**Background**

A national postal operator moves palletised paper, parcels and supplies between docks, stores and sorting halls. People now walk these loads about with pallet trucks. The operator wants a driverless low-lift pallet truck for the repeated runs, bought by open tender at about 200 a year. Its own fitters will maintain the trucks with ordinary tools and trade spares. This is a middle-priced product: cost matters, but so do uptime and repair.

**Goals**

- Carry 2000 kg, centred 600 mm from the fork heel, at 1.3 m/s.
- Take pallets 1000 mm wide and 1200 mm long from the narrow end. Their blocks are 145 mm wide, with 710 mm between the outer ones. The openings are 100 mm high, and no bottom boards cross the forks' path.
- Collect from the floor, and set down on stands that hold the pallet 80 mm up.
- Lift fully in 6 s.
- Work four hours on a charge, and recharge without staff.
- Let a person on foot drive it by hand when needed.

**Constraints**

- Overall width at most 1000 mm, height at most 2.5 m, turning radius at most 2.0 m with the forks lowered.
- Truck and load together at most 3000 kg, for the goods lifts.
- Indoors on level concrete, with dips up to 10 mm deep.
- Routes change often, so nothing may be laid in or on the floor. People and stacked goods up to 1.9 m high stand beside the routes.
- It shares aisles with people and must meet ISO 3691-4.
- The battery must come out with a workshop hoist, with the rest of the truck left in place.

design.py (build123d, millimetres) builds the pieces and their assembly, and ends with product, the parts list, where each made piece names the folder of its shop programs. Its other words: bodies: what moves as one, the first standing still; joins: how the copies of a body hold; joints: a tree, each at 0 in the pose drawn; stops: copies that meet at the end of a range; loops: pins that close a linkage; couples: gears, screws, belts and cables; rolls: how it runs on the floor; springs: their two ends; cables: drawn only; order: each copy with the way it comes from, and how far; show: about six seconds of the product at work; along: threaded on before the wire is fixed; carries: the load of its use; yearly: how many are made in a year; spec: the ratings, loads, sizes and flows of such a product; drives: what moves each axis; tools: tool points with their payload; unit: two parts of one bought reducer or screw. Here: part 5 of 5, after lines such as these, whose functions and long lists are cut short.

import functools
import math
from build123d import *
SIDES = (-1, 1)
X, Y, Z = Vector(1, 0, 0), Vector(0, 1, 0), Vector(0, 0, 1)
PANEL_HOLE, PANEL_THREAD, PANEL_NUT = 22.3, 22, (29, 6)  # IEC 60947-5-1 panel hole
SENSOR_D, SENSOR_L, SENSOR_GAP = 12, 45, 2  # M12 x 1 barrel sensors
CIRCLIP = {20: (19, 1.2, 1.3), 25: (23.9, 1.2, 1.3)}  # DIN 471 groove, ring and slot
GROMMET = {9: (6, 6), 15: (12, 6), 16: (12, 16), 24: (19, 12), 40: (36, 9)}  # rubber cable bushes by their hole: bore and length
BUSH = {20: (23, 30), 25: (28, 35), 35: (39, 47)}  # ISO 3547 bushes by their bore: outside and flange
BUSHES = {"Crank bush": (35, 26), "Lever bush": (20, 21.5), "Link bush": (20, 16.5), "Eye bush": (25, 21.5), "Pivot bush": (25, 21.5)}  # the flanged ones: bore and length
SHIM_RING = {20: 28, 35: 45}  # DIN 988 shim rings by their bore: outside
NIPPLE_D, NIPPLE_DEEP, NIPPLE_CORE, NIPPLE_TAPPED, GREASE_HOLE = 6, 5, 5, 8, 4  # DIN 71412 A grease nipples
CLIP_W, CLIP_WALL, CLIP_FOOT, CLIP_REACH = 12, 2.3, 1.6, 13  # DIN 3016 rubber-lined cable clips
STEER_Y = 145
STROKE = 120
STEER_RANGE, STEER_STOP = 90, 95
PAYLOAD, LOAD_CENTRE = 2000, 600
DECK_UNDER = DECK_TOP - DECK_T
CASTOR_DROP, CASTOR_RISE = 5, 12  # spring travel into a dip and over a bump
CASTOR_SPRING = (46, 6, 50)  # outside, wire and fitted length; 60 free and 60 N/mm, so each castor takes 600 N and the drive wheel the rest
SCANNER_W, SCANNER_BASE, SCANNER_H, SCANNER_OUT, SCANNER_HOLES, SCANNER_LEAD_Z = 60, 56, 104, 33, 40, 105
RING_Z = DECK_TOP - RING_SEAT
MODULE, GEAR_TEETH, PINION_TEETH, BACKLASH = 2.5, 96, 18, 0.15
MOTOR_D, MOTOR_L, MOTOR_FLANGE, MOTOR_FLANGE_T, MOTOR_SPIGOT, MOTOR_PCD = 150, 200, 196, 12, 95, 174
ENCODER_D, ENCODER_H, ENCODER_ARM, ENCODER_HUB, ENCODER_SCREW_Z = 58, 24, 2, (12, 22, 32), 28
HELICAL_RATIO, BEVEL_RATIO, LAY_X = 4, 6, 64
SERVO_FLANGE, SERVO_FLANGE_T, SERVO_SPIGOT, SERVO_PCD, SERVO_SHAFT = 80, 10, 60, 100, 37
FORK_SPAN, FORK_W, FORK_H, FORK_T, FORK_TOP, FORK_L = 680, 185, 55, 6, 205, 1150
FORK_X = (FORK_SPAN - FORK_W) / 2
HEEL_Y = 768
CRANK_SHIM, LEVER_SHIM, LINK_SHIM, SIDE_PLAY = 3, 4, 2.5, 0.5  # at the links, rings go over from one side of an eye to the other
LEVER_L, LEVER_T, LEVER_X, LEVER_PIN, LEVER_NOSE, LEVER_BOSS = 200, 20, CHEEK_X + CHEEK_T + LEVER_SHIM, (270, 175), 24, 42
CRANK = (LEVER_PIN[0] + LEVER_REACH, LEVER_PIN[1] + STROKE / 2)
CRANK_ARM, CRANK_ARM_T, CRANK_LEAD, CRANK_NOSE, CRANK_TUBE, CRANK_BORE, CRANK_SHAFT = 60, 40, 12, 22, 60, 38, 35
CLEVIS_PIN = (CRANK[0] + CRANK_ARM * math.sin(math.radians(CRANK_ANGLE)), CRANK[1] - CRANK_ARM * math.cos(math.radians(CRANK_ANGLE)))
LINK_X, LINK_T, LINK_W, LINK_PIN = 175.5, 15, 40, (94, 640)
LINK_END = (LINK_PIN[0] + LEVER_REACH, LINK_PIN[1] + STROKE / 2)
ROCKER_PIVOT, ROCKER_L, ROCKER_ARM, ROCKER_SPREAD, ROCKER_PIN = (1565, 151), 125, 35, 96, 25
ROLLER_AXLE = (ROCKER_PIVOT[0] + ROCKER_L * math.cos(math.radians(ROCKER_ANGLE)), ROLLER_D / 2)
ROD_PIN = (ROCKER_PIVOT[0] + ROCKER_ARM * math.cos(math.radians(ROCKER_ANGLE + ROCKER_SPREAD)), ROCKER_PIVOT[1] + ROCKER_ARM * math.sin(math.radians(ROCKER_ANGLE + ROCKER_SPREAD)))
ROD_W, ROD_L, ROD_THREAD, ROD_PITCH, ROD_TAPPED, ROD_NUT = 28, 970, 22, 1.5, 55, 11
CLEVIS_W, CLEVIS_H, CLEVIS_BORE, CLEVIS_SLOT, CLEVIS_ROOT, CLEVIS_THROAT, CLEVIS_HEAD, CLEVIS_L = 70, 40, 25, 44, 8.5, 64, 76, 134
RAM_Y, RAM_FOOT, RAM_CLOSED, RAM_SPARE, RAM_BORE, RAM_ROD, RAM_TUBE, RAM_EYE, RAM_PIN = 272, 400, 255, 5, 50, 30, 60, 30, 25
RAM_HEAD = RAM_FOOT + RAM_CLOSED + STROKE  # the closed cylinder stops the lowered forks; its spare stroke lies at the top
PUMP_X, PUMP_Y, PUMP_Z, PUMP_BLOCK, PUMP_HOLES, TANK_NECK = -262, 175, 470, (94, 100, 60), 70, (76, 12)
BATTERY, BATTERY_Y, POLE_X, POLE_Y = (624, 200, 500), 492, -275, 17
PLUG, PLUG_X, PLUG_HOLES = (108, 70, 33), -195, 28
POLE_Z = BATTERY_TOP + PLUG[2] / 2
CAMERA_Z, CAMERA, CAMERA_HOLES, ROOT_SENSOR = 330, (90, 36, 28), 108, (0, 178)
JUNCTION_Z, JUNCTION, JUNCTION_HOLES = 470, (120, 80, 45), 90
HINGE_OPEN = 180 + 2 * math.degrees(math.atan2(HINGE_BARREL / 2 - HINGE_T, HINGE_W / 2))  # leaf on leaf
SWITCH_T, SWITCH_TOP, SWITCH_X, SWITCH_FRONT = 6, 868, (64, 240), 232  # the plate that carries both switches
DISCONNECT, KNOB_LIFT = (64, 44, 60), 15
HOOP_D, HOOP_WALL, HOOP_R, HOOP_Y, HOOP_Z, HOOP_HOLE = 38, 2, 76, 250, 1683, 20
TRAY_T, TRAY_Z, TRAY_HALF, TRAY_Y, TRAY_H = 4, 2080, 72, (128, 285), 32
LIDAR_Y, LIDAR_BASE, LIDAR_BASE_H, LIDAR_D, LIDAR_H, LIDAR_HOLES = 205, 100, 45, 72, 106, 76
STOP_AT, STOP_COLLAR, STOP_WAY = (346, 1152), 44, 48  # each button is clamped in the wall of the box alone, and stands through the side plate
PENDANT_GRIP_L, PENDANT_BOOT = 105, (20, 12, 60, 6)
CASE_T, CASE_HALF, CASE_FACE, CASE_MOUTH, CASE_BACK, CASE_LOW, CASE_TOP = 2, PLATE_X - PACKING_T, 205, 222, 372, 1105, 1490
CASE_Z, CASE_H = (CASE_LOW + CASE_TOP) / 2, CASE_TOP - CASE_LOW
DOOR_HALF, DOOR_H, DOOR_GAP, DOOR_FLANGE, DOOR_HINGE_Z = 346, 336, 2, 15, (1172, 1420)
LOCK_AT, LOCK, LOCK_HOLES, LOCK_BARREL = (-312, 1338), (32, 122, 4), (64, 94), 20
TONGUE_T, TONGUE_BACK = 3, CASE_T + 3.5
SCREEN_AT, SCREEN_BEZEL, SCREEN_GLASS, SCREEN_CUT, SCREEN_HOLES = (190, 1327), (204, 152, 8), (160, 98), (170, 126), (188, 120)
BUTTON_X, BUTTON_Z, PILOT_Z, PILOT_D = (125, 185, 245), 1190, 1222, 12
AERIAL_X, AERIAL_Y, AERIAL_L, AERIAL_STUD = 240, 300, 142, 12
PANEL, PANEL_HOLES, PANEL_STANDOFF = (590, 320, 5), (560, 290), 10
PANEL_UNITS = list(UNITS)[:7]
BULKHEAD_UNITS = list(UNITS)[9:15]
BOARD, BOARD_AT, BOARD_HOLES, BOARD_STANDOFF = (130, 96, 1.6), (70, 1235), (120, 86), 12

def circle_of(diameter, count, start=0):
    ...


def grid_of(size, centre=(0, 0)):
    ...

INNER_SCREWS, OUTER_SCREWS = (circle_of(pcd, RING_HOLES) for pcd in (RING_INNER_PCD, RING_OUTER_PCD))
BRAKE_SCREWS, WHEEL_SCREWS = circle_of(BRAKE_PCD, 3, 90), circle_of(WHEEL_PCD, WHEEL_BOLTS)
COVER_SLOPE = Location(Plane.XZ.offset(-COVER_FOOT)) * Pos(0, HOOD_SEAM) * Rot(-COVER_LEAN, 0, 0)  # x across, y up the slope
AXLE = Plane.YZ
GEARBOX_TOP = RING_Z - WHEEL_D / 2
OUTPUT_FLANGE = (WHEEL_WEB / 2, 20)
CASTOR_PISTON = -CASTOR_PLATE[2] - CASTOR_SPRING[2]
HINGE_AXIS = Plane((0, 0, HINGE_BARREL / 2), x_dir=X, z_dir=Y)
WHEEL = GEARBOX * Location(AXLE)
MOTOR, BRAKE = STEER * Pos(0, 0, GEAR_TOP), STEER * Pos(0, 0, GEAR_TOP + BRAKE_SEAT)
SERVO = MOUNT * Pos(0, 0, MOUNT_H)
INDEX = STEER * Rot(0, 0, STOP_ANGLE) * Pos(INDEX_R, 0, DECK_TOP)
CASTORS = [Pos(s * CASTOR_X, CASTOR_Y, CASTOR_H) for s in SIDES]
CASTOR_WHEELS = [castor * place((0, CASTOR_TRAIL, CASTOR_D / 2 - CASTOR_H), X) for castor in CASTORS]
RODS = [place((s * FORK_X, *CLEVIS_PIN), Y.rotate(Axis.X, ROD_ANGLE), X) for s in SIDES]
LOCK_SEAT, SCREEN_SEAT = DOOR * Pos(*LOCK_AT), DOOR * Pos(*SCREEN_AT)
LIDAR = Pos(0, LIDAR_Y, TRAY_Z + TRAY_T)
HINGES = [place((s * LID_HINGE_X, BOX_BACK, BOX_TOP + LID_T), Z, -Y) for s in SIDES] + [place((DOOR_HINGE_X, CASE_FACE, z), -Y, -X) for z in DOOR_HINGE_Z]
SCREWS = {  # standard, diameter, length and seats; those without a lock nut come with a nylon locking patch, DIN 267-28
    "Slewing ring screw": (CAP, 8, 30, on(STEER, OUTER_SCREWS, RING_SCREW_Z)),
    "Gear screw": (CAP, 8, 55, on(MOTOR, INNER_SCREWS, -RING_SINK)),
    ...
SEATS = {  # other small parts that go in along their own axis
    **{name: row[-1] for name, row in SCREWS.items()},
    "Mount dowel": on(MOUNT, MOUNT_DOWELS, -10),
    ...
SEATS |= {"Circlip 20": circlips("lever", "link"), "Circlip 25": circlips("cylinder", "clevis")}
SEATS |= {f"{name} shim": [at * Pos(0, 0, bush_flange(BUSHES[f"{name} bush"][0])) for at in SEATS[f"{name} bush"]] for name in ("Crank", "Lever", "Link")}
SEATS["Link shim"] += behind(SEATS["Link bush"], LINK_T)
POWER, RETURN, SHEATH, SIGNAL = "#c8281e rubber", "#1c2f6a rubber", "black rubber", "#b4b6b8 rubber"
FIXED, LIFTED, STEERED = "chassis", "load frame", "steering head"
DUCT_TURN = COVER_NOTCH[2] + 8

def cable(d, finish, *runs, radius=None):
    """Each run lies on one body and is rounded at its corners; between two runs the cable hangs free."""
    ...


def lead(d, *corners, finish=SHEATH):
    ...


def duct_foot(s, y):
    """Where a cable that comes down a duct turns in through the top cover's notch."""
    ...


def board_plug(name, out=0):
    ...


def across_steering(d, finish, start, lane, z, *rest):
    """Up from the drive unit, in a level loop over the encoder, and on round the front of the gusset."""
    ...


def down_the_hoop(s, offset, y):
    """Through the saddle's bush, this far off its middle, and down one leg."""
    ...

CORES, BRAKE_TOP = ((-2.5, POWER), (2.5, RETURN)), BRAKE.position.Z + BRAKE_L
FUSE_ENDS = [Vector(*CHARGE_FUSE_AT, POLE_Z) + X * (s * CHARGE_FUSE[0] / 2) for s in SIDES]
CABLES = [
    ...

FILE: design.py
    lead(3, (-AERIAL_X, AERIAL_Y, CASE_TOP - 12), (-AERIAL_X, AERIAL_Y, 1462), (195, 342, 1462), (195, 342, 1420)),  # W53
    lead(3, (AERIAL_X, AERIAL_Y, CASE_TOP - 12), (AERIAL_X, AERIAL_Y, 1455), (235, 342, 1450), (235, 342, 1420)),  # W54
    # Control box
    lead(5, (-314, *STOP_AT), (-290, *STOP_AT), (-290, 335, 1245), (-267, 335, 1245)),  # W55
    lead(5, (314, *STOP_AT), (298, *STOP_AT), (272, 340, 1120), (-220, 340, 1120), (-220, 340, 1175)),  # W56
    lead(6, (180, 346, 1172), (180, 346, 1148), (-90, 340, 1148), (-90, 340, 1185)),  # W57
    lead(5, (170, 346, 1185), (152, 320, 1200), board_plug("supply", 18), board_plug("supply")),  # W58
    lead(6, (-110, 330, 1265), (-110, 318, 1330)),  # W59
    lead(5, (-50, 322, 1265), (-10, 318, 1350)),  # W60
    lead(5, (-145, 340, 1245), (-177, 340, 1245)),  # W61
    lead(5, (235, 346, 1198), (235, 346, 1245)),  # W62
    lead(5, (215, 335, 1305), (215, 335, 1350), finish=SIGNAL),  # W63
    lead(5, (190, 334, 1305), (170, 338, 1340), (-30, 336, 1340), (-65, 325, 1345), finish=SIGNAL),  # W64
    lead(5, (-65, 330, 1400), (-15, 330, 1400), finish=SIGNAL),  # W65
    lead(6, (120, 325, 1350), board_plug("inputs", 40), board_plug("inputs"), finish=SIGNAL),  # W66
    lead(5, (-190, 300, 1275), (-190, 290, 1296), (-20, 290, 1335), (0, 316, 1350), finish=SIGNAL),  # W67
    lead(6, (-177, 300, 1217), board_plug("stop", 38), board_plug("stop"), finish=SIGNAL),  # W68
    cable(7, SIGNAL, (FIXED, (-100, 302, 1378), (-100, 272, 1378), (328, 278, 1375), (328, 278, 1345)), ("door", (328, 226, 1240), (328, 226, 1327), (275, 226, 1327))),  # W69
    *[cable(2.5, finish, ("door", (x + core, 250, BUTTON_Z), (x + core, 264, BUTTON_Z), (x + core + 16, 264, 1250), (x + core + 16, 237, 1275))) for x in BUTTON_X for core, finish in CORES],  # W70 to W75
    *[cable(2.5, finish, ("door", (x + core, 235, PILOT_Z), (x + core, 248, PILOT_Z), (x + core, 248, 1255), (x + core, 237, 1275))) for x in BUTTON_X for core, finish in CORES],  # W76 to W81
    # Stop circuit of the drives
    lead(8, (-218, 296, 1175), (-218, 296, 1134), (0, 247, 1134), (353, 247, 1134), duct_foot(1, 247) + Z * 4, (305, 274, DUCT_TURN + 8), (250, 262, 860), (250, 215, 830), (232, 196, 690), (232, 196, 635)),  # W82
    lead(6, (245, 160, 598), (272, 160, 598), (272, 160, 445)),  # W83
    lead(5, (236, 190, 585), (236, 190, 542)),  # W84
    across_steering(5, SIGNAL, (20, 128, BRAKE_TOP + ENCODER_H), 147, 680, (147, 59, 680), (237, 59, 680), (237, 112, 630), (237, 146, 630)),  # W85
    # The charging lead from its fuse to the plug, and the supplies of the lidar and the pallet camera
    cable(10, POWER, (LIFTED, FUSE_ENDS[0], FUSE_ENDS[0] - X * 32, (-182, BATTERY_Y + PLUG[1] / 2, POLE_Z))),  # W86
    lead(4, (-6, HOOP_Y - 2, TRAY_Z + TRAY_T), *down_the_hoop(-1, 3.7, HOOP_Y + 6), (-310, 335, 1385), (-310, 342, 1310), (-135, 342, 1310), (-135, 342, 1265)),  # W87, two cores
    cable(5, SHEATH, (LIFTED, (22, 752, JUNCTION_Z - JUNCTION[1] / 2), (22, 752, CAMERA_Z + CAMERA[1] / 2))),  # W88, two cores
]


# The product

RED, BLACK, GREY, STEEL = "#e0301e paint", "#17181a paint", "#6f7275 paint", "steel"
S235, S355, DC01, C45, ALLOY, ALU = "mild steel S235", "structural steel S355", "steel DC01", "steel C45", "alloy steel 42CrMo4", "aluminium 5052-H32"
MADE = [  # material, finish and pieces
    (S355, BLACK, "Deck, Cheek, Lever lug, Skirt post, Pump gusset, Controller gusset, Link boss, Cylinder lug, Left side plate, Right side plate"),
    (S235, BLACK, "Bulkhead, Castor bracket, Cover lug, Bumper band, Switch plate, Index bracket, Scanner guard, Duct, Hoop, Mast saddle, Lidar post, Lidar tray, Pendant holder"),
    (S235, GREY, "Bumper carrier"),
    (S235, RED, "Skirt, Skirt lug, Left wall, Right wall, Middle wall, Hinge pad, Heel wall, Battery floor, Battery guide, Upper guide, Front guide, Fork, Fork nose, Cable rail"),
    (S355, RED, "Fork web, Front wall, Wall rib, Crank bracket, Lift lug, Link lug"),
    (S355, BLACK, "Crank tube, Lift lever, Crank arm, Upper link, Push rod, Rod neck, Rod eye, Rocker arm, Mirrored rocker arm, Rocker tube"),
    (DC01, BLACK, "Battery lid, Lidar cowl, Control box, Door frame, Door stop, Door"),
    (DC01, RED, "Step cover"),
    (DC01, "blackened steel", "Ear shim, Box shim"),
    (S235, "zinc steel", "Bearing spacer, Pinion washer"),
    (ALLOY, STEEL, "Lever pin, Link pin, Cylinder pin, Clevis pin, Pivot pin, Roller axle, Rod pin"),
    (C45, "zinc steel", "Clevis"),
    ("hardened shaft steel", STEEL, "Crank shaft"),
    (ALLOY, STEEL, "Steering gear, Steering pinion"),
    ("aluminium 6061-T6", "aluminium", "Steering mount"),
    (ALU, "aluminium", "Heat plate, Mounting plate, Housing bracket"),
    (ALU, "#2a9a5c paint", "Identification plate"),
    (ALU, "white paint", "Notice plate"),
    ("ABS", "#141416 plastic", "Hood, Top cover, Centre housing"),
    ("FR4", "green plastic", "Interface board"),
]
DARK, CAST = "#1b1c1e plastic", "#8b9096 paint"
POM_LINED, PTFE_LINED = (f"mild steel strip with sintered bronze and {lining} lining" for lining in ("POM", "PTFE"))
BOUGHT = {  # what is ordered, and its parts with material, finish and grams
    "helical-bevel drive gearbox 24:1, 330 N m driving and 500 N m in a stop": [
        ("Gearbox housing", "cast iron", CAST, 14500), ("Gearbox input", ALLOY, STEEL, 490), ("Gearbox lay shaft", ALLOY, STEEL, 1500), ("Gearbox output", ALLOY, STEEL, 3200),
        ("Wheel side bearing", "bearing steel 100Cr6", STEEL, 230), ("Cover side bearing", "bearing steel 100Cr6", STEEL, 115), ("Oil seal", "rubber NBR", "black rubber", 12)],
    "polyurethane drive wheel 230 x 75, five bolts": [("Wheel centre", "cast iron", CAST, 4800), ("Drive tyre", "TPU", "#b8641e plastic", 1200)],
    "induction traction motor 24 V 1.5 kW, 2600 rpm": [("Traction motor", "aluminium", "aluminium", 13500), ("Traction rotor", STEEL, STEEL, 7000)],
    "spring-applied brake 24 V 30 W, 16 N m, with steel friction flange": [
        ("Brake flange", STEEL, STEEL, 830), ("Brake magnet", STEEL, "zinc steel", 2600), ("Brake armature", STEEL, STEEL, 620), ("Brake disc", STEEL, "blackened steel", 330)],
    "hollow-shaft safety encoder 58 mm, 24 V, 1024 lines, two outputs": [("Encoder", "aluminium", "black paint", 220), ("Encoder hub", STEEL, STEEL, 40)],
    "sealed crossed roller slewing ring RU178G, 115 x 240 x 28, through holes": [("Slewing outer ring", "bearing steel 100Cr6", STEEL, 3700), ("Slewing inner ring", "bearing steel 100Cr6", STEEL, 3100)],
    "servo motor 24 V 400 W with two-channel absolute encoder and planetary gearbox 50:1": [
        ("Steering reducer", STEEL, "aluminium", 2300), ("Steering servo", "aluminium", "black paint", 1500), ("Steering shaft", ALLOY, STEEL, 440)],
    "sprung swivel castor 75 x 35, 250 kg, 17 mm travel, 60 N/mm": [
        ("Castor top", STEEL, "zinc steel", 1350), ("Castor spring", "spring steel", "blackened steel", 155), ("Castor stem", STEEL, "zinc steel", 470), ("Castor fork", STEEL, "zinc steel", 520),
        ("Castor wheel", "TPU", "#b8641e plastic", 400)],
    "hydraulic power pack 24 V 0.8 kW, 1.0 cc, 160 bar, with start relay and check, relief and lowering valves, and a G1/4 elbow": [
        ("Power pack", STEEL, "#55595e paint", 5900), ("Oil tank", "HDPE", "#e8e4d2 plastic", 800)],
    "single-acting hydraulic cylinder 50/30 x 125, 160 bar": [("Cylinder barrel", STEEL, "black paint", 2350), ("Cylinder ram", STEEL, "chrome", 1600)],
    "cast polyurethane load roller 85 x 110 for 6304 bearings, 1000 kg": [("Roller core", STEEL, STEEL, 1540), ("Roller tyre", "TPU", "#b8641e plastic", 280)],
    "sealed ball bearing 6304-2RS, 20 x 52 x 15": [("Bearing inner ring", "bearing steel 100Cr6", STEEL, 45), ("Bearing outer ring", "bearing steel 100Cr6", STEEL, 100)],
    "traction battery 24 V 210 Ah, lead-acid, with a 300 A pole fuse": [("Battery", STEEL, "#2b2d30 paint", 190000)],
    "battery plug 350 A, two poles": [("Battery plug", "PC", "#c8281e plastic", 480)],  # both halves are drawn as one; the truck's half pulls off with its leads
    "charging contact block 24 V 60 A with temperature sensor": [("Charging block", "PA6", DARK, 190), ("Charging contact", "copper", "copper", 380)],
    "AC traction controller 24 V 200 A, CAN, with safe torque off, precharge and brake output": [("Traction controller", "aluminium", DARK, 1700)],
    "servo driver 24 V 50 A peak, CAN, with safe torque off and precharge": [("Steering driver", "aluminium", "aluminium", 380)],
    "fuse 250 A in a covered holder": [("Main fuse", "PC", DARK, 210)],
    "contactor 24 V 350 A, with mirror contact, coil suppressor and a minus stud on its base": [("Main contactor", "PA6", DARK, 850)],
    "contactor 24 V 100 A, with coil suppressor": [("Charge contactor", "PA6", DARK, 520)],
    "fuse 80 A in a sealed in-line holder": [("Charge fuse", "PA6", DARK, 50)],
    "fuse box 24 V, 80 A, 40 A and 15 A": [("Fuse box", "PC", DARK, 180)],
    "signal distributor 24 V, eight sockets": [("Left distributor", "PA6", "#9a9da0 plastic", 150)],
    "signal distributor 24 V, ten sockets": [("Right distributor", "PA6", "#9a9da0 plastic", 170)],
    "safety signal distributor 24 V, five sockets": [("Stop distributor", "PA6", "#f0c818 plastic", 120)],
    "horn 24 V 1 A": [("Horn", STEEL, "black paint", 200)],
    "battery disconnect switch 350 A": [("Disconnect switch", "PA6", DARK, 420)],
    "mushroom knob 40 mm, M8": [("Disconnect knob", "PC", "#d8241c plastic", 26)],
    "key switch 22 mm, 24 V 16 A": [("Key switch", "zinc", "chrome", 70), ("Switch key", "brass", "nickel", 12)],
    "voice alarm unit 24 V 10 W": [("Voice unit", "ABS", DARK, 260)],
    "safety edge 30 x 44, two channels, 5 mm to switch and 18 mm of overtravel": [("Safety edge", "rubber EPDM", "black rubber", 1100)],
    "obstacle laser scanner 24 V 3 W, 270 degrees, with switched fields": [("Scanner", "aluminium", "black paint", 190), ("Scanner hood", "PC", DARK, 50)],
    "navigation lidar 24 V 10 W, 360 degrees, Ethernet": [("Lidar", "aluminium", "black paint", 650), ("Lidar hood", "PC", "#4a1216 plastic", 150)],
    "pallet depth camera 24 V 4 W, Ethernet": [("Pallet camera", "aluminium", "black paint", 160)],
    "sensor junction box 24 V, IP67": [("Junction box", "PA6", "#9a9da0 plastic", 260)],
    "inductive switch M12, 24 V, flush, range 4 mm": [("Inductive switch", "brass", "nickel", 25)],
    "inductive switch M12, 24 V, quasi-flush, range 6 mm": [("Inductive limit switch", "brass", "nickel", 25)],
    "photoelectric sensor M12, 24 V": [("Photoelectric sensor", "brass", "nickel", 25)],
    "red LED line lamp 24 V 5 W": [("Warning lamp", "aluminium", "black paint", 90), ("Lamp lens", "PC", "#ff2030 plastic", 16)],
    "emergency stop button 22 mm, 40 mm head, 2 NC": [("Stop button", "PA6", "#f0b818 plastic", 55), ("Stop head", "PC", "#d8241c plastic", 20)],
    "driving pendant 24 V with enabling switch": [("Pendant", "ABS", "#f0a818 plastic", 420), ("Pendant keys", "rubber", "black rubber", 10), ("Pendant boot", "rubber", "black rubber", 13)],
    "touch screen 7 inch, 24 V 7 W, with inputs and outputs": [("Touch screen", "ABS", "#2a2d31 plastic", 560), ("Screen glass", "glass", "#bcd8f0 plastic", 60)],
    "metal push button 22 mm, 24 V": [("Push button", "stainless steel 304", "stainless steel", 45)],
    "pilot lamp 12 mm, 24 V 0.5 W": [("Pilot lamp", "brass", "nickel", 14)],
    "Wi-Fi rod aerial, M12 stud": [("Aerial", "ABS", DARK, 35)],
    "fanless industrial computer 24 V 40 W": [("Computer", "aluminium", "#55595e paint", 1500)],
    "vehicle controller 24 V 8 W, CAN": [("Vehicle controller", "aluminium", "aluminium", 650)],
    "Wi-Fi client 24 V 4 W": [("Radio", "aluminium", "#55595e paint", 210)],
    "Ethernet switch 24 V 3 W, five ports": [("Ethernet switch", "aluminium", "#2f5f9a paint", 190)],
    "safety controller 24 V 8 W, two channels, with speed monitor and two force-guided relay outputs": [("Safety controller", "PC", "#f0c818 plastic", 560)],
    "isolated DC/DC converter 24 V to 24 V, 200 W": [("Converter", "aluminium", "aluminium", 520)],
    "fused terminal strip 24 V 16 A": [("Terminal strip", "PA6", "#9a9da0 plastic", 80)],
    "torque hinge 60 x 60, left, 5 N m, for M6": [("Fixed leaf", "zinc", "black paint", 125), ("Moving leaf", "zinc", "black paint", 83)],
    "quarter-turn cabinet lock with a long handle": [("Lock body", "zinc", "chrome", 95), ("Lock handle", "zinc", "chrome", 120)],
    "lock tongue 45 mm, 8 mm square": [("Lock tongue", STEEL, "zinc steel", 23)],
    "large washer ISO 7093 M4": [("Tongue washer", STEEL, "zinc steel", 1)],
    "panel nut M22 x 1.5": [("Panel nut", "brass", "nickel", 14)],
    "blind rivet nut M5, flat head, sheet 0.5-3, steel": [("Rivet nut", STEEL, "zinc steel", 2)],
    "thin nut DIN 439 M22 x 1.5": [("Rod nut", STEEL, "zinc steel", 44)],
    "parallel key DIN 6885 A 6 x 6 x 25": [("Key", C45, STEEL, 7)],
    "shim ring DIN 988 20 x 28 x 2": [("Roller shim", STEEL, STEEL, 5)],
    **{f"pack of shim rings DIN 988 {bore} x {SHIM_RING[bore]}, picked to about {thick}": [(name, STEEL, STEEL, grams)]
       for name, bore, thick, grams in (("Crank shim", CRANK_SHAFT, CRANK_SHIM, 15), ("Lever shim", 20, LEVER_SHIM, 9), ("Link shim", 20, LINK_SHIM, 6))},
    "spring pin ISO 8752 4 x 32": [("Pivot spring pin", "spring steel", "blackened steel", 2)],
    "spring pin ISO 8752 4 x 40": [("Axle spring pin", "spring steel", "blackened steel", 2.5)],
    "grease nipple M6, DIN 71412 A, straight": [("Grease nipple", STEEL, "zinc steel", 3.1)],
    "POM-lined steel bush ISO 3547 25 x 28 x 40, with grease pockets and hole, 70 MPa moving": [("Arm bush", POM_LINED, "tin-plated steel", 34)],
    "flanged POM-lined steel bush ISO 3547 25 x 28 x 21.5, with grease pockets, 70 MPa moving": [("Eye bush", POM_LINED, "tin-plated steel", 22)],
    "flanged POM-lined steel bush ISO 3547 25 x 28 x 21.5, with grease pockets and hole, 70 MPa moving": [("Pivot bush", POM_LINED, "tin-plated steel", 22)],
    "flush rubber plug for a 37 mm hole": [("Shaft plug", "rubber EPDM", "#e0301e rubber", 5)],
    "spacer sleeve 6.2 x 8 x 3.1": [("Cover sleeve", STEEL, "zinc steel", 0.5)],
    "spacer sleeve 5.2 x 7 x 3.1": [("Housing sleeve", STEEL, "zinc steel", 0.4)],
    "end grommet for a 60 x 25 tube": [("Duct grommet", "rubber EPDM", "black rubber", 9)],
    "clip-on edge guard with a steel core for 8 mm plate, 47 long": [("Edge guard", "rubber EPDM", "black rubber", 3)],
    **{f"rubber-lined cable clip DIN 3016 {d} x {CLIP_W}": [(f"Cable clip {d}", STEEL, "zinc steel", grams)] for d, grams in ((6, 5), (8, 6), (11, 7))},
    **{f"cable grommet {bore} for a {hole} mm hole": [(f"Cable bush {hole}", "rubber EPDM", "black rubber", round(hole * length / 90, 1))] for hole, (bore, length) in GROMMET.items()},
    **{f"shaft circlip DIN 471 {d} x {thick}": [(f"Circlip {d}", "spring steel", "blackened steel", round(d * thick / 16, 1))] for d, (_, thick, _) in CIRCLIP.items()},
}
STANDARD = {
    **{name: f"{standard} M{d}x{length}" for name, (standard, d, length, _) in SCREWS.items()},
    **dict.fromkeys(["Sensor nut", "Pilot nut", "Aerial nut"], "ISO4035 M12x1"),
    **dict.fromkeys(["Clinch nut", "Lid nut", "Door nut", "Frame nut"], "CLINCH M6"),
    "Mount dowel": "ISO2338 6x20", "Gantry nut": "ISO7040 M10", "Plate standoff": f"STANDOFF M5x{PANEL_STANDOFF}", "Board standoff": f"STANDOFF M3x{BOARD_STANDOFF}",
}
COARSE = {4: 0.7, 5: 0.8, 6: 1, 8: 1.25, 10: 1.5, 12: 1.75}


def tapped(d, plane, points, depth, pitch=None):
    ends = [(plane.from_local_coords((*p, 0)), plane.from_local_coords((*p, -depth))) for p in points]
    return [{"male": False, "d": d, "pitch": pitch or COARSE[d], "from": list(a), "to": list(b)} for a, b in ends]


def stud(d, pitch, start, end):
    return [{"male": True, "d": d, "pitch": pitch, "from": [0, 0, start], "to": [0, 0, end]}]


def level(z):
    return Plane.XY.offset(z)


THREADS = {
    "Gearbox housing": tapped(8, level(GEARBOX_TOP), INNER_SCREWS, 17),
    "Gearbox output": tapped(12, AXLE.offset(OUTPUT_FLANGE[1]), WHEEL_SCREWS, OUTPUT_FLANGE[1] - OUTPUT_FLANGE[0]),
    "Traction motor": tapped(6, level(MOTOR_L), BRAKE_SCREWS, 14),
    "Encoder hub": tapped(4, Plane.YZ.offset(ENCODER_HUB[1] / 2), [(0, ENCODER_SCREW_Z)], (ENCODER_HUB[1] - ENCODER_HUB[0]) / 2),
    "Steering shaft": tapped(6, level(16 - SERVO_SHAFT), [(0, 0)], 16),
    "Power pack": tapped(10, Plane.YZ.offset(PUMP_BLOCK[0] / 2), circle_of(PUMP_HOLES, 2), 20),
    "Battery": tapped(5, level(BATTERY[2]), [(PLUG_X + s * PLUG_HOLES / 2, 0) for s in SIDES], 14),
    "Scanner": tapped(5, level(10), circle_of(SCANNER_HOLES, 2), 10),
    "Lidar": tapped(5, level(10), grid_of((LIDAR_HOLES, LIDAR_HOLES)), 10),
    "Junction box": tapped(5, level(10), circle_of(JUNCTION_HOLES, 2), 10),
    "Touch screen": tapped(4, level(6), grid_of(SCREEN_HOLES), 6),
    "Lock body": tapped(4, level(LOCK[2]), [(0, -drop) for drop in LOCK_HOLES], LOCK[2]),
    "Lock handle": tapped(4, level(4), [(0, 0)], 4 + TONGUE_BACK),
    "Panel nut": tapped(PANEL_THREAD, level(PANEL_NUT[1]), [(0, 0)], PANEL_NUT[1], 1.5),
    "Rivet nut": tapped(5, level(-6.5), [(0, 0)], 5.5),
    "Rod nut": tapped(ROD_THREAD, level(ROD_NUT), [(0, 0)], ROD_NUT, ROD_PITCH),
    "Push rod": tapped(ROD_THREAD, level(ROD_TAPPED), [(0, 0)], ROD_TAPPED, ROD_PITCH),
    "Clevis": stud(ROD_THREAD, ROD_PITCH, CLEVIS_HEAD + 4, CLEVIS_L),
    "Disconnect switch": stud(PANEL_THREAD, 1.5, 0, SWITCH_T + PANEL_NUT[1] + 1) + stud(8, 1.25, SWITCH_T + KNOB_LIFT + 24, SWITCH_T + KNOB_LIFT + 10),
    "Disconnect knob": tapped(8, level(26), [(0, 0)], 15),
    "Grease nipple": stud(NIPPLE_D, 1, 0, -NIPPLE_DEEP),
    "Aerial": stud(AERIAL_STUD, 1, 0, -12),
    "Pilot lamp": stud(PILOT_D, 1, 0, -20),
    **dict.fromkeys(["Key switch", "Stop button", "Push button"], stud(PANEL_THREAD, 1.5, 0, -20)),
    **dict.fromkeys(["Inductive switch", "Inductive limit switch", "Photoelectric sensor"], stud(SENSOR_D, 1, 0, 5 - SENSOR_L)),
}
PIECES = {
    **{name: {"folder": name.lower().replace(" ", "_"), "material": material, "finish": finish} for material, finish, names in MADE for name in names.split(", ")},
    **{name: {"bought": unit, "material": material, "finish": finish, "grams": grams} for unit, parts in BOUGHT.items() for name, material, finish, grams in parts},
    **{name: {"bought": "flanged composite bush {0} x {2} x {1}, flange {3}".format(*BUSHES[name], *BUSH[BUSHES[name][0]]), "material": PTFE_LINED, "finish": "tin-plated steel", "grams": grams}
       for name, grams in (("Crank bush", 53), ("Lever bush", 19.6), ("Link bush", 15.8))},
    **{name: {"bought": standard, "finish": "zinc steel"} for name, standard in STANDARD.items()},
}
for name, threads in THREADS.items():
    PIECES[name]["threads"] = threads
for d in CIRCLIP:
    PIECES[f"Circlip {d}"]["flexible"] = True


def copies(names, *numbers):
    """The named copies; without numbers, all of a small part or the first of any other."""
    return [f"{name}-{n}" for name in names.split(", ") for n in numbers or range(1, len(SEATS.get(name, [0])) + 1)]


def pair(names):
    return copies(names, 1, 2)


def join(how, host, guests):
    return [[guest, host, how] for guest in guests]


def put(parts, way=None, travel=100):
    return [{"put": parts, "from": list(way), "travel": travel} if way else {"put": parts}]


def in_turn(parts, way, travel=100):
    return [step for part in parts for step in put([part], way, travel)]


def units(names, *ways, first=1, travel=100):
    """Bought units of several parts, one after the other."""
    return [step for n, way in enumerate(ways, first) for step in put(copies(names, n), way, travel)]


def fit(name, *numbers, way=1, travel=None, then=()):
    """Small parts go in along their own axes; those that point the same way share a step."""
    steps, travel = {}, travel or (SCREWS[name][2] + 2 if name in SCREWS else 30)
    for copy in copies(name, *numbers):
        axis = Plane(SEATS[name][int(copy.split("-")[-1]) - 1]).z_dir * way
        steps.setdefault(tuple(round(v, 5) for v in axis), []).append(copy)
    return [{"put": parts, "path": [[v * travel for v in axis], *then]} if then else put(parts, axis, travel)[0] for axis, parts in steps.items()]


def group(name, *steps):
    return [{"group": name, "steps": [step for several in steps for step in several]}]


def hinge(name, base, moves, at, axis=X, **more):
    return {"name": name, "type": "hinge", "on": base, "moves": moves, "at": list(at), "axis": list(axis), **more}


HANDS = [("left", -1, 1, (1, 2)), ("right", 1, 2, (3, 4))]  # name, side, its copy of two and its copies of four
BODIES = {
    "chassis": ["Deck-1"],
    "steering head": copies("Slewing inner ring, Steering gear, Gearbox housing, Wheel side bearing, Cover side bearing, Oil seal, Traction motor, Brake flange, Brake magnet, Brake armature, Encoder, "
                            "Gear screw, Steering stop screw, Motor screw, Brake screw"),
    "drive wheel": copies("Gearbox output, Wheel centre, Drive tyre, Wheel bolt"),
    "lay shaft": copies("Gearbox lay shaft"),
    "traction rotor": copies("Traction rotor, Gearbox input, Brake disc, Encoder hub, Encoder set screw") + pair("Key"),
    "steering pinion": copies("Steering shaft, Steering pinion, Pinion washer, Pinion screw"),
    "barrel": copies("Cylinder barrel"),
    "ram": copies("Cylinder ram"),
    "crank": copies("Crank tube, Crank bush, Lever bush, Arm bush, Crank shim, Lever shim") + pair("Lift lever, Crank arm, Grease nipple"),
    "load frame": copies("Left wall, Right wall, Front wall, Middle wall, Heel wall, Battery floor, Step cover, Identification plate, Battery, Battery plug, Charge fuse, Charge contactor, Pallet camera, Junction box, "
                         "Crank shaft, Shaft plug, Shaft set screw, Pivot spring pin, Plug screw, Step screw, Plate screw, Charging screw, Camera screw, Contactor screw, Junction screw, Box hinge screw")
    + pair("Fork, Fork nose, Cable rail, Pivot pin, Wall rib, Hinge pad, Front guide, Crank bracket, Lift lug, Link lug, Fixed leaf, Charging block, Charging contact") + copies("Fork web, Battery guide, Upper guide", 1, 2, 3, 4) + copies("Cover lug", 13, 14, 15, 16)
    + copies("Cable bush 15", 3, 4, 5, 6) + copies("Cable bush 16, Cable bush 40") + copies("Cable clip 6, Cable clip 8", 2) + copies("Cable clip 11", 3, 4) + copies("Clip screw", 5, 6, 7, 8)
    + copies("Photoelectric sensor", 1, 2, 3) + copies("Sensor nut", 4, 5, 6) + copies("Cylinder pin, Circlip 25", 2) + copies("Link pin", 3, 4) + copies("Circlip 20", 5, 6),
    "lid": copies("Battery lid, Lid nut, Lid hinge screw") + pair("Moving leaf"),
    "door": copies("Door, Lock body, Touch screen, Screen glass, Push button, Pilot lamp, Pilot nut, Door nut, Door hinge screw, Screen screw, Lock screw") + copies("Moving leaf", 3, 4) + copies("Panel nut", 1, 2, 3),
    "latch": copies("Lock handle, Lock tongue, Tongue washer, Tongue screw"),
}
JOINTS = [
    hinge("steering", "chassis", "steering head", (0, STEER_Y, RING_Z), Z, range=[-STEER_RANGE, STEER_RANGE]),
    hinge("traction", "steering head", "drive wheel", WHEEL.position),
    hinge("lay shaft", "steering head", "lay shaft", (LAY_X, STEER_Y, DECK_UNDER), Z),
    hinge("traction rotor", "steering head", "traction rotor", MOTOR.position, Z),
    hinge("steering pinion", "chassis", "steering pinion", SERVO.position, Z),
    hinge("cylinder foot", "chassis", "barrel", (0, RAM_Y, RAM_FOOT)),
    {"name": "lift", "type": "slide", "on": "barrel", "moves": "ram", "at": [0, RAM_Y, RAM_FOOT + RAM_CLOSED], "axis": list(Z), "range": [-STROKE, 0]},
    hinge("lift levers", "chassis", "crank", (0, *LEVER_PIN)),
    hinge("crank shaft", "crank", "load frame", (0, *CRANK)),
    hinge("battery lid", "load frame", "lid", (HINGES[0] * Location(HINGE_AXIS)).position, -X, range=[0, HINGE_OPEN], holds_by=["Fixed leaf-1", "Moving leaf-1"]),
    hinge("door", "chassis", "door", (HINGES[2] * Location(HINGE_AXIS)).position, Z, range=[0, HINGE_OPEN], after={"door lock": 90}, holds_by=["Fixed leaf-3", "Moving leaf-3"]),
    hinge("door lock", "door", "latch", LOCK_SEAT.position, -Y, range=[0, 90], holds_by=["Lock body-1", "Lock handle-1"]),
]
LOOPS = [{"between": ["ram", "load frame"], "at": [0, RAM_Y, RAM_HEAD], "axis": list(X)}]
JOINS = [  # the welds are MAG fillets of 0.5 to 0.7 times the thinner plate
    *join("weld", "Deck-1", copies("Bulkhead, Pump gusset, Controller gusset") + pair("Cheek, Lever lug, Castor bracket")),
    *join("weld", "Bulkhead-1", copies("Pump gusset, Controller gusset, Switch plate") + pair("Cheek, Lever lug, Cylinder lug") + copies("Cover lug", *range(1, 9))),
    *[[boss, gusset, "weld"] for boss, gusset in zip(pair("Link boss"), copies("Pump gusset, Controller gusset"))],
    *join("weld", "Skirt-1", pair("Skirt lug")),
    *join("weld", "Bumper carrier-1", copies("Bumper band") + copies("Cover lug", 9, 10, 11, 12)),
    *join("weld", "Front wall-1", copies("Battery floor") + pair("Wall rib, Front guide, Lift lug, Link lug, Crank bracket")),
    *join("weld", "Middle wall-1", pair("Hinge pad")),
    *join("weld", "Battery floor-1", copies("Middle wall") + pair("Crank bracket, Front guide") + copies("Battery guide", 1, 2, 3, 4)),
    *join("weld", "Crank tube-1", pair("Lift lever, Crank arm")),
    *join("weld", "Mast saddle-1", copies("Hoop, Lidar post")),
    *join("weld", "Lidar post-1", copies("Lidar tray")),
    *join("weld", "Door frame-1", copies("Control box, Door stop")),
    *join("press", "Deck-1", copies("Mount dowel")),
    *join("press", "Crank tube-1", copies("Crank bush")),
    *join("press", "Traction rotor-1", pair("Key")),
    ["Gearbox input-1", "Traction rotor-1", "press"],  # a keyed push fit, so that the motor lifts off

    *join("press", "Control box-1", copies("Clinch nut, Plate standoff")),
    *[joined for nut, panel in (("Lid", "Battery lid"), ("Door", "Door"), ("Frame", "Door frame")) for joined in join("press", f"{panel}-1", copies(f"{nut} nut"))],
    *[[*copies("Rivet nut, Duct", n), "crimp"] for n in (1, 2)],
    *join("press", "Mounting plate-1", copies("Board standoff")),
    ["Oil tank-1", "Power pack-1", "press"],  # sold fitted, on an O-ring with a band clamp
    *[[*copies("Charging contact, Charging block", n), "press"] for n in (1, 2)],  # sold moulded in
    *[[grommet, f"{wall}-1", "press"] for grommet, wall in zip(
        copies("Cable bush 9, Cable bush 15, Cable bush 24, Cable bush 40"),
        ["Bumper band", "Skirt", "Left side plate", "Right side plate", *["Control box"] * 2, *["Skirt"] * 2, *["Middle wall"] * 4, "Mast saddle", *["Deck"] * 2, *["Front wall"] * 4])],
    *join("press", "Wall rib-2", copies("Cable bush 16")),
    *join("clamp", "Bulkhead-1", copies("Edge guard")),
    *[[*copies("Duct grommet, Duct", n), "press"] for n in (1, 2)],
    *join("glue", "Bumper band-1", copies("Safety edge")),  # its back is bonded with foam tape
    *join("glue", "Top cover-1", copies("Notice plate")),
    *join("rests", "Battery floor-1", copies("Battery")),
    *join("rests", "Battery-1", copies("Charge fuse")),
    *join("rests", "Pendant holder-1", copies("Pendant")),
    *[[pin, lug, "press"] for pin, lug in zip(copies("Lever pin, Link pin, Cylinder pin, Clevis pin"),
                                              pair("Lever lug") + copies("Pump gusset, Controller gusset") + pair("Link lug") + copies("Cylinder lug, Lift lug") + pair("Clevis"))],
    *[[clip, pin, "snap"] for clip, pin in zip(copies("Circlip 20, Circlip 25"), copies("Lever pin, Link pin, Cylinder pin, Clevis pin"))],
]
LINKAGE, RODS_IN, LINKS_IN, FORKS, SPRINGS = [], [], [], [], []
STOPS = [{"joint": "lift", "at": -STROKE, "between": ["Cylinder ram-1", "Cylinder barrel-1"]}]
for hand, s, n, two in HANDS:
    x, out, wall, plate = s * FORK_X, X * s, f"{hand.capitalize()} wall-1", f"{hand.capitalize()} side plate-1"
    arms, arm_nipples = copies("Rocker arm, Mirrored rocker arm", n), [4 + k for k in two]
    link_bushes, spring_foot = (n, n + 2), CASTORS[n - 1].position + Z * CASTOR_PISTON
    BODIES |= {
        f"{hand} link": copies("Upper link", n) + copies("Link bush", *link_bushes) + copies("Link shim", *range(n, 9, 2)),
        f"{hand} rod": copies("Clevis, Rod nut, Push rod, Rod neck, Rod eye, Clevis pin", n) + copies("Circlip 25, Grease nipple", 2 + n) + copies("Eye bush", *two),
        f"{hand} rocker": arms + copies("Rocker tube, Rod pin, Roller axle, Bearing spacer", n) + copies("Grease nipple", *arm_nipples) + copies("Pivot bush, Bearing inner ring, Roller shim, Axle spring pin", *two),
        f"{hand} roller": copies("Roller core, Roller tyre", n) + copies("Bearing outer ring", *two),
        f"{hand} castor stem": copies("Castor stem", n),
        f"{hand} castor": copies("Castor fork", n),
        f"{hand} castor wheel": copies("Castor wheel", n),
    }
    JOINTS += [
        hinge(f"{hand} link", "chassis", f"{hand} link", (s * LINK_X, *LINK_PIN)),
        hinge(f"{hand} clevis", "crank", f"{hand} rod", (x, *CLEVIS_PIN)),
        hinge(f"{hand} rocker", "load frame", f"{hand} rocker", (x, *ROCKER_PIVOT)),
        hinge(f"{hand} roller", f"{hand} rocker", f"{hand} roller", (x, *ROLLER_AXLE)),
        {"name": f"{hand} suspension", "type": "slide", "on": "chassis", "moves": f"{hand} castor stem", "at": list(spring_foot), "axis": list(Z), "range": [-CASTOR_DROP, CASTOR_RISE], "holds_by": "load"},
        hinge(f"{hand} swivel", f"{hand} castor stem", f"{hand} castor", CASTORS[n - 1].position, Z),
        hinge(f"{hand} castor wheel", f"{hand} castor", f"{hand} castor wheel", CASTOR_WHEELS[n - 1].position),
    ]
    STOPS += [{"joint": f"{hand} suspension", "at": at, "between": copies("Castor stem, Castor top", n)} for at in (-CASTOR_DROP, CASTOR_RISE)]
    SPRINGS += [{"copy": f"Castor spring-{n}", "from": ["chassis", list(spring_foot + Z * CASTOR_SPRING[2])], "to": [f"{hand} castor stem", list(spring_foot)]}]
    LOOPS += [
        {"between": [f"{hand} link", "load frame"], "at": [s * LINK_X, *LINK_END], "axis": list(X)},
        {"between": [f"{hand} rod", f"{hand} rocker"], "at": [x, *ROD_PIN], "axis": list(X)},
    ]
    JOINS += [
        *join("weld", f"Cheek-{n}", copies("Skirt post", n)),
        *join("weld", f"Fork-{n}", copies("Fork nose", n) + copies("Fork web", *two) + copies("Middle wall, Heel wall") + [wall]),
        *join("weld", wall, copies("Front wall, Middle wall, Heel wall, Battery floor") + pair("Wall rib") + copies("Crank bracket", n) + copies("Battery guide, Upper guide", *two) + copies("Cover lug", *(12 + k for k in two))),
        *join("weld", f"Fork web-{n + 1}", copies("Cable rail", n)),
        *join("weld", f"Rod neck-{n}", copies("Push rod, Rod eye", n)),
        *join("weld", f"Rocker tube-{n}", arms),
        *join("weld", plate, copies("Hoop") + copies("Duct", n)),
        *join("press", f"Lift lever-{n}", copies("Lever bush", n)),
        *join("press", f"Crank arm-{n}", copies("Arm bush", n)),
        *join("press", f"Upper link-{n}", copies("Link bush", *link_bushes)),
        *join("press", f"Rod eye-{n}", copies("Eye bush", *two)),
        *join("press", f"Roller core-{n}", copies("Bearing outer ring", *two)),
        *join("press", f"Rod pin-{n}", [arms[n - 1]]),
        *join("press", f"Pivot pin-{n}", copies("Fork web", two[n - 1]) + copies("Fork, Pivot spring pin", n)),
        *join("press", wall, copies("Shaft plug", n)),
        *[[guest, arm, "press"] for k, arm in zip(two, arms) for guest in copies("Pivot bush, Axle spring pin", k)],
    ]
    along = Plane(RODS[0]).z_dir
    LINKAGE += [
        *group(f"{hand} roller", put(copies("Roller core, Roller tyre", n)), put(copies("Bearing inner ring, Bearing outer ring", two[0]), -X, 30), put(copies("Bearing spacer", n), X),
               put(copies("Bearing inner ring, Bearing outer ring", two[1]), X, 30), fit("Roller shim", *two)),
        *group(f"{hand} rod", put(copies("Rod neck", n)), put(copies("Rod eye", n), along), put(copies("Push rod", n), -along), fit("Eye bush", *two), fit("Grease nipple", 2 + n)),
        *group(f"{hand} clevis", put(copies("Clevis", n)), put(copies("Rod nut", n), along, 60)),
        *group(f"{hand} rocker", put(copies("Rocker tube", n)), put(arms[:1], -X), put(arms[1:], X), fit("Pivot bush", *two), fit("Grease nipple", *arm_nipples),
               put([f"@{hand} roller"], Y, 120), put(copies("Roller axle", n), out, 140), fit("Axle spring pin", *two, travel=45),
               put([f"@{hand} rod"], Z), put(copies("Rod pin", n), out, 140), put([f"@{hand} clevis"], -along, 60)),
        *group(f"{hand} link", put(copies("Upper link", n)), fit("Link bush", *link_bushes)),
    ]
    RODS_IN += [*put([f"@{hand} rocker"], -Z, 200), *put(copies("Pivot pin", n), out, 200)]
    LINKS_IN += put([f"@{hand} link"], Z, 50)
    FORKS += [*group(f"{hand} inner web", put(copies("Fork web", n + 1)), put(copies("Cable rail", n), -out)), *put([f"@{hand} inner web"], -Z), *put(copies("Fork web", two[n - 1]), -Z)]

UNDER_RAM = [[0, 0, 5], [0, -28, 0], [0, 0, 25], [0, -300, 0]]  # the cylinder's lugs overhang the steering gear
SLOPE_OUT = Plane(COVER_SLOPE).z_dir
ORDER = [
    # The drive frame and what it carries
    # The whole frame is welded first; only then is the deck drilled, and the slewing ring's seat milled from below through its bore
    *put(["Deck-1"]), *put(pair("Cheek, Lever lug, Castor bracket"), -Z, 300), *put(pair("Skirt post"), -Y),
    *put(["Bulkhead-1"], Y, 200), *put(copies("Pump gusset, Controller gusset") + pair("Cylinder lug"), Z, 600), *put(pair("Link boss"), Z), *put(copies("Cover lug", *range(1, 9)) + copies("Switch plate"), -Y),
    *fit("Edge guard"), *fit("Cable clip 6", 1), *fit("Cable clip 8", 1), *fit("Cable clip 11", 1, 2), *fit("Clip screw", 1, 2, 3, 4),
    *fit("Cable bush 24"), *put(["Heat plate-1"], -Y, 300), *fit("Heat plate screw"), *put(copies("Traction controller, Steering driver"), X, 40), *fit("Controller screw", travel=200),
    *put(pair("Inductive limit switch"), X, 50), *fit("Sensor nut", 2, 3),
    {"put": copies("Slewing outer ring, Slewing inner ring"), "path": [[0, 0, 5], [0, -300, 0]]}, *fit("Slewing ring screw"),
    *group("gearbox", put(copies("Gearbox housing, Gearbox input, Gearbox lay shaft, Gearbox output, Wheel side bearing, Cover side bearing, Oil seal")),
           put(copies("Wheel centre, Drive tyre"), -X), fit("Wheel bolt")),
    *put(["@gearbox"], -Z, 320), {"put": ["Steering gear-1"], "path": UNDER_RAM}, *fit("Gear screw"), *fit("Steering stop screw"),
    *group("centre switch", put(["Index bracket-1"]), put(["Inductive switch-1"], Plane(INDEX).x_dir, 50), fit("Sensor nut", 1)),
    {"put": ["@centre switch"], "path": [[0, 0, 90], [0, -350, 0]]}, *fit("Index screw", travel=100), *put(copies(", ".join(BULKHEAD_UNITS)), -Y, 300), *put(["Stop distributor-1"], X, 40), *fit("Switchgear screw"),
    *put(copies("Power pack, Oil tank"), -Y, 300), *fit("Pump screw"),
    *put(copies("Key switch, Switch key"), Z, 60), *put(["Disconnect switch-1"], -Z, 50), *fit("Panel nut", 6, 7, travel=45), *put(["Disconnect knob-1"], Z, 30),
    *group("traction motor", put(copies("Traction motor, Traction rotor")), put(pair("Key"), X, 10), put(copies("Brake flange, Brake magnet, Brake armature, Brake disc"), Z),
           put(copies("Encoder, Encoder hub"), Z, 40), fit("Brake screw"), fit("Encoder set screw")),
    *put(["@traction motor"], Z, 600), *fit("Motor screw"),
    *fit("Mount dowel"), *put(["Steering mount-1"], Z, 60), *fit("Mount screw"),
    *group("steering servo", put(copies("Steering reducer, Steering servo, Steering shaft")), put(["Steering pinion-1"], -Z, 40), put(["Pinion washer-1"], -Z, 20), fit("Pinion screw")),
    *put(["@steering servo"], Z, 300), *fit("Servo screw"),
    *units("Castor top, Castor spring, Castor stem, Castor fork, Castor wheel", -Z, -Z), *fit("Castor screw"),
    *put(copies("Cylinder barrel, Cylinder ram"), Z, 500), *fit("Cylinder pin", 1, travel=400), *fit("Circlip 25", 1, way=-1, travel=8),
    # Skirt and bumper
    *group("bumper", put(["Bumper carrier-1"]), put(["Bumper band-1"], -Z), put(copies("Cover lug", 9, 10, 11, 12), -Z), put(["Safety edge-1"], -Z), fit("Cable bush 9", 1),
           units("Scanner, Scanner hood", Z, Z), fit("Scanner screw")),
    *group("skirt", put(["Skirt-1"]), put(pair("Skirt lug"), Y), fit("Cable bush 9", 2), fit("Cable bush 15", 1, 2), put(["@bumper"], -Y, 400), fit("Bumper screw"), put(pair("Scanner guard"), Z), fit("Guard screw")),
    # The load frame with its linkage
    *LINKAGE,
    *group("crank", put(["Crank tube-1"]), [step for _, s, n, _ in HANDS for step in in_turn(copies("Lift lever, Crank arm", n), X * s, 200)],
           fit("Crank bush"), fit("Lever bush"), fit("Arm bush"), fit("Grease nipple", 1, 2)),
    *group("lid", put(["Battery lid-1"]), fit("Lid nut"), units("Fixed leaf, Moving leaf", Z, Z), fit("Lid hinge screw")),
    *group("load frame", put(["Heel wall-1"]), put(pair("Fork"), -Z), FORKS, put(pair("Fork nose"), -Z), put(["Middle wall-1"], Z),
           in_turn(copies("Battery floor, Front wall"), -Y), put(pair("Wall rib, Hinge pad"), Y), put(pair("Crank bracket"), -Z), put(pair("Front guide"), Y), put(pair("Lift lug, Link lug"), -Y),
           put(["Left wall-1"], -X), put(["Right wall-1"], X), put(copies("Battery guide, Upper guide", 1, 2, 3, 4) + copies("Cover lug", 13, 14, 15, 16), Z),
           fit("Cable bush 15", 3, 4, 5, 6), fit("Cable bush 16"), fit("Cable bush 40"), fit("Cable clip 6", 2), fit("Cable clip 8", 2), fit("Cable clip 11", 3, 4), fit("Clip screw", 5, 6, 7, 8),
           put(copies("Photoelectric sensor", 1, 2, 3), Y, 50), fit("Sensor nut", 4, 5, 6, travel=42),
           put(["Pallet camera-1"], -Y, 30), fit("Camera screw"), put(copies("Junction box, Charge contactor"), Z, 300), fit("Junction screw"), fit("Contactor screw"),
           put(["Step cover-1"], Z), fit("Step screw"),
           put(["Identification plate-1"], -X), fit("Plate screw"), units("Charging block, Charging contact", X, X), fit("Charging screw"),
           put(["@crank"], -Z, 200), put(copies("Crank shim"), -Z), put(["Crank shaft-1"], X, 700), fit("Shaft set screw"), fit("Shaft plug"),
           RODS_IN, fit("Pivot spring pin"), fit("Clevis pin", travel=130), fit("Circlip 25", 3, 4, way=-1, travel=8)),
    # The two frames are pinned together
    *put(["@load frame"], Y, 200), *LINKS_IN, *put(copies("Lever shim"), -Z, 60), *put(copies("Link shim", 1, 2, 3, 4), Z, 50),
    *fit("Lever pin", travel=200), *fit("Link pin", 1, 2, travel=200), *fit("Link pin", 3, 4, travel=50, then=[[0, -300, 0]]), *fit("Link shim", 5, 6, 7, 8, travel=8, then=[[0, 0, 45], [0, -300, 0]]),
    *fit("Circlip 20", way=-1, travel=8), *fit("Cylinder pin", 2, travel=68), *fit("Circlip 25", 2, way=-1, travel=8),
    *put(["@skirt"], -Y, 400), *fit("Skirt bolt"), *fit("Skirt lug screw"),
    # Gantry and control box
    *group("gantry", put(["Hoop-1"]), put(["Left side plate-1"], -X), put(["Right side plate-1"], X), put(pair("Duct"), -Y), in_turn(copies("Mast saddle, Lidar post, Lidar tray"), Z),
           put(pair("Duct grommet"), -Z, 20), fit("Cable bush 9", 3, 4), fit("Cable bush 15", 7, travel=450), fit("Rivet nut"), fit("Blanking screw"),
           put(copies("Lidar, Lidar hood"), Z), fit("Lidar screw"), put(["Lidar cowl-1"], Z, 120), fit("Cowl screw"),
           units("Warning lamp, Lamp lens", -X, X, -Y), fit("Lamp screw"),
           put(["Pendant holder-1"], -X), fit("Holder screw")),
    *put(["@gantry"], Z, 300), *fit("Gantry bolt"), *put(pair("Ear shim"), -Y, 150), *fit("Gantry nut"),
    *group("mounting plate", put(["Mounting plate-1"]), fit("Board standoff", way=-1), put(copies("Interface board, " + ", ".join(PANEL_UNITS)), -Y), fit("Board screw"), fit("Unit screw")),
    *group("control box", put(["Door frame-1"]), fit("Frame nut"), put(["Door stop-1"], Y), put(["Control box-1"], Y), fit("Clinch nut"), fit("Plate standoff", way=-1),
           put(["@mounting plate"], -Y, 200), fit("Mounting plate screw"), fit("Aerial"), fit("Aerial nut")),
    *put(["@control box"], -Y, 200), *fit("Box screw"), *put(pair("Box shim"), Y, 170), *fit("Cable bush 9", 5, 6, travel=10),
    *units("Stop button, Stop head", -X, X), *fit("Panel nut", 4, 5, travel=60),
    *group("door", put(["Door-1"]), fit("Door nut"), put(copies("Touch screen, Screen glass"), -Y, 40), fit("Screen screw"), fit("Push button", travel=50), fit("Panel nut", 1, 2, 3, travel=50),
           fit("Pilot lamp", travel=35), fit("Pilot nut"), put(copies("Lock body, Lock handle"), -Y, 20), fit("Lock screw"), in_turn(copies("Lock tongue, Tongue washer"), Y, 10), fit("Tongue screw"),
           units("Fixed leaf, Moving leaf", -Y, -Y, first=3), fit("Door hinge screw")),
    {"put": ["@door"], "turn": {"at": [-DOOR_HALF, CASE_FACE + CASE_T, CASE_Z], "axis": list(Z), "angle": -20}, "path": [[30, -11, 0], [0, -100, 0]]}, *fit("Frame hinge screw"),
    # Covers and battery come last, and come off again with all else in place
    {"put": ["Hood-1"], "path": [[0, 0, 20], [0, -350, 0]]}, *fit("Cover sleeve", 1, 2, 3, 4), *fit("Hood screw"),
    *group("top cover", put(["Top cover-1"]), put(["Housing bracket-1"], SLOPE_OUT), fit("Housing sleeve", 1, 2, 3, 4), fit("Bracket screw"), put(["Voice unit-1"], SLOPE_OUT), fit("Voice unit screw"),
           put(copies("Centre housing, Notice plate"), SLOPE_OUT), fit("Housing sleeve", 5, 6, 7, 8), fit("Housing screw")),
    *put(["@top cover"], -Y, 350), *fit("Cover sleeve", 5, 6, 7, 8, travel=50), *fit("Cover screw", travel=60),
    *put(["Battery-1"], Z, 650), *put(copies("Battery plug, Charge fuse"), Z, 150), *fit("Plug screw"), *put(["@lid"], Z), *fit("Box hinge screw"),
    {"put": copies("Pendant, Pendant keys, Pendant boot"), "path": [[0, 0, PENDANT_GRIP_L + 5], [-100, 0, 0]]},
]

product = {
    "name": "Driverless low-lift pallet truck, 2000 kg",
    "yearly": 200,
    "pieces": PIECES,
    "bodies": BODIES,
    "joins": JOINS,
    "joints": JOINTS,
    "loops": LOOPS,
    "springs": SPRINGS,
    "stops": [
        *STOPS,
        {"joint": "battery lid", "at": 0, "between": ["Battery lid-1", "Front wall-1"]},
        {"joint": "battery lid", "at": HINGE_OPEN, "between": ["Moving leaf-1", "Fixed leaf-1"]},
        {"joint": "door", "at": 0, "between": ["Door-1", "Door stop-1"]},
        {"joint": "door", "at": HINGE_OPEN, "between": ["Moving leaf-3", "Fixed leaf-3"]},
    ],
    "couples": [
        {"follows": "steering pinion", "drive": "steering", "ratio": -GEAR_TEETH / PINION_TEETH, "between": ["Steering pinion-1", "Steering gear-1"]},
        {"follows": "lay shaft", "drive": "traction", "ratio": BEVEL_RATIO, "between": ["Gearbox lay shaft-1", "Gearbox output-1"], "unit": True},
        {"follows": "traction rotor", "drive": "lay shaft", "ratio": -HELICAL_RATIO, "between": ["Gearbox input-1", "Gearbox lay shaft-1"], "unit": True},
    ],
    "drives": [
        {"joint": "traction", "by": ["Traction motor-1", "Traction rotor-1"], "rated": 120, "peak": 330, "speed": 648, "brake": True},
        {"joint": "steering", "by": ["Steering servo-1", "Steering shaft-1"], "rated": 150, "peak": 300, "speed": 60},
        {"joint": "lift", "by": ["Cylinder barrel-1", "Cylinder ram-1"], "rated": 27000, "peak": 31000, "speed": 25, "brake": True},  # the check valve holds the load, which sinks by its own weight
    ],
    "tools": [{"on": "Fork-1", "at": [0, HEEL_Y + LOAD_CENTRE, FORK_TOP], "payload_kg": PAYLOAD}],
    "carries": [{"on": pair("Fork"), "newtons": PAYLOAD * 9.81}],
    "rolls": {"along": list(-Y), "driven_by": "traction", "wheels": [
        ["traction", "Drive tyre-1"], *[wheel for hand, _, n, _ in HANDS for wheel in ([f"{hand} roller", f"Roller tyre-{n}"], [f"{hand} castor wheel", f"Castor wheel-{n}"])]]},
    # Supply rails; there is no mains aboard, and the frames carry no current
    #   Battery rail, 24 V from the 210 Ah battery and its 300 A pole fuse, 156 A rated and 320 A peak with all drives at once, 35 mm2: poles to plug (W1, W2), main fuse 250 A (W3),
    #     disconnect switch (W5), main contactor (W6). Minus goes to the stud on the contactor's base (W4). Plug, switch and contactor bear 350 A.
    #   Charging rail, 24 V 60 A: contacts, charge contactor, the 80 A fuse 60 mm from the plug, and the plug (W13 to W15, W86). The contacts are dead until the vehicle controller closes it (W44).
    #   Drive rail, 24 V behind the main contactor: traction controller 200 A peak (W7, W8), and the fuse box (W9). From there 80 A guards the power pack, 45 A, 60 A at relief (W11),
    #     and 40 A the steering driver, 21 A, 50 A peak, on 2 x 6 mm2 (W12).
    #   Control rail, 24 V from ahead of the contactor, over a 15 A fuse (W10): key switch (W24), terminal strip (W25), converter 4.5 A (W57), board 4.7 A with the safe rail (W58), Ethernet switch and radio (W62, W63).
    #   Clean rail, 24 V 4 A from the converter: computer (W59), vehicle controller (W60), safety controller (W61) and lidar (W87). The computer feeds the screen (W69),
    #     and the safety controller the other sensors, through the distributors (W28, W29) and the junction box (W43), from which the pallet camera has its supply (W88).
    #   Safe rail, 24 V 1.7 A: the safety controller takes the control rail from the board (W68) and switches it by two force-guided contacts in series. It feeds the contactor's coil, 0.5 A (W26),
    #     and back through the board's blocking diode the pump relay, 0.4 A, and the lowering valve, 0.75 A (W27).
    #   Brake rail, 24 V 1.3 A: a second pair of contacts in series feeds the brake alone (W82, W19). When they open, its only way on is the board's varistor (W68), and its current is gone in 0.035 s.
    # Motors, brake and encoders
    #   Traction motor, 80 A rated: traction controller, three phases (W16 to W18). Encoder: one output to that controller (W20), the other to the safety controller (W85, W82).
    #   Brake: plus from the brake rail, minus through the traction controller's brake output (W19, W83), so that either can drop it.
    #   Steering servo, 21 A rated, with its absolute encoder: steering driver (W21); the encoder's second channel goes on to the safety controller (W84, W82).
    #   CAN runs from the control box (W28) to both drivers (W30, W22). W83 and W84 also bring them the control rail, from which they charge their capacitors before the contactor closes.
    #   Through the left distributor (W27), the board's output 4 starts the pump (W39), 3 opens the lowering valve (W40) and 2 sounds the horn (W38).
    #   Lamps: output 1 (W50 to W52). The vehicle controller sets the outputs (W66).
    # Stop circuit, two channels and monitored, ISO 3691-4
    #   Stop buttons (W55, W56), pendant (W31), scanners (W32, W33), safety edge (W34) and fork tip sensors (W45, W46, W43) reach the safety controller, those on the frames through the
    #     distributors (W28, W29). One channel takes the torque off both drivers (W82, W83, W84); the other drops the safe rail and the brake rail, so that the contactor opens and the brake falls in.
    #     The check valve holds the load, and the computer stays on. Nothing starts again until the contactor's mirror contact (W26) and the relays' own read open.
    #   From both encoders and the steering's centre switch (W37) it picks the scanners' fields, and holds the speed to 1.3 m/s drive end first and 0.3 m/s forks first or in tight turns.
    #     With the fields muted for docking it allows 0.1 m/s, from which the laden truck stops in 14 mm, within the safety edge's overtravel:
    #     0.05 s for edge and relays, 0.05 s for the brake to bite, and 4 mm of braking.
    # Sensors and controls
    #   Vehicle controller, through the safety controller's bus (W67): lift limits (W35, W36), voice unit (W41, W42), fork root (W47, W43).
    #   Computer (W65), by the Ethernet switch (W64): pallet camera (W48), lidar (W49) and radio with its aerials (W53, W54). The screen (W69) takes the buttons and pilot lamps (W70 to W81).
    #   There is no fan: the drivers are cooled by their plate.
    # W3, W4, W43 and W48 are fine-stranded cables for constant flexing, each clipped at both ends of its loop
    # Plugs, lugs and the ties that hold the cables along the frames are not drawn
    "cables": CABLES,
    "order": ORDER,
    "show": [
        {"move": {"lift": -STROKE}, "seconds": 1},
        {"move": {"traction": -360}, "seconds": 1.2},
        {"move": {"lift": 0}, "seconds": 1.2},
        {"light": True, "seconds": 0.4},
        {"move": {"traction": 0}, "seconds": 1.2},
        {"move": {"steering": STEER_RANGE}, "seconds": 0.8},
        {"move": {"steering": 0}, "seconds": 0.6},
    ],
    "spec": {"grams": 650000, "volts": 24, "size": [None, None, LIDAR.position.Z + LIDAR_H]},
}
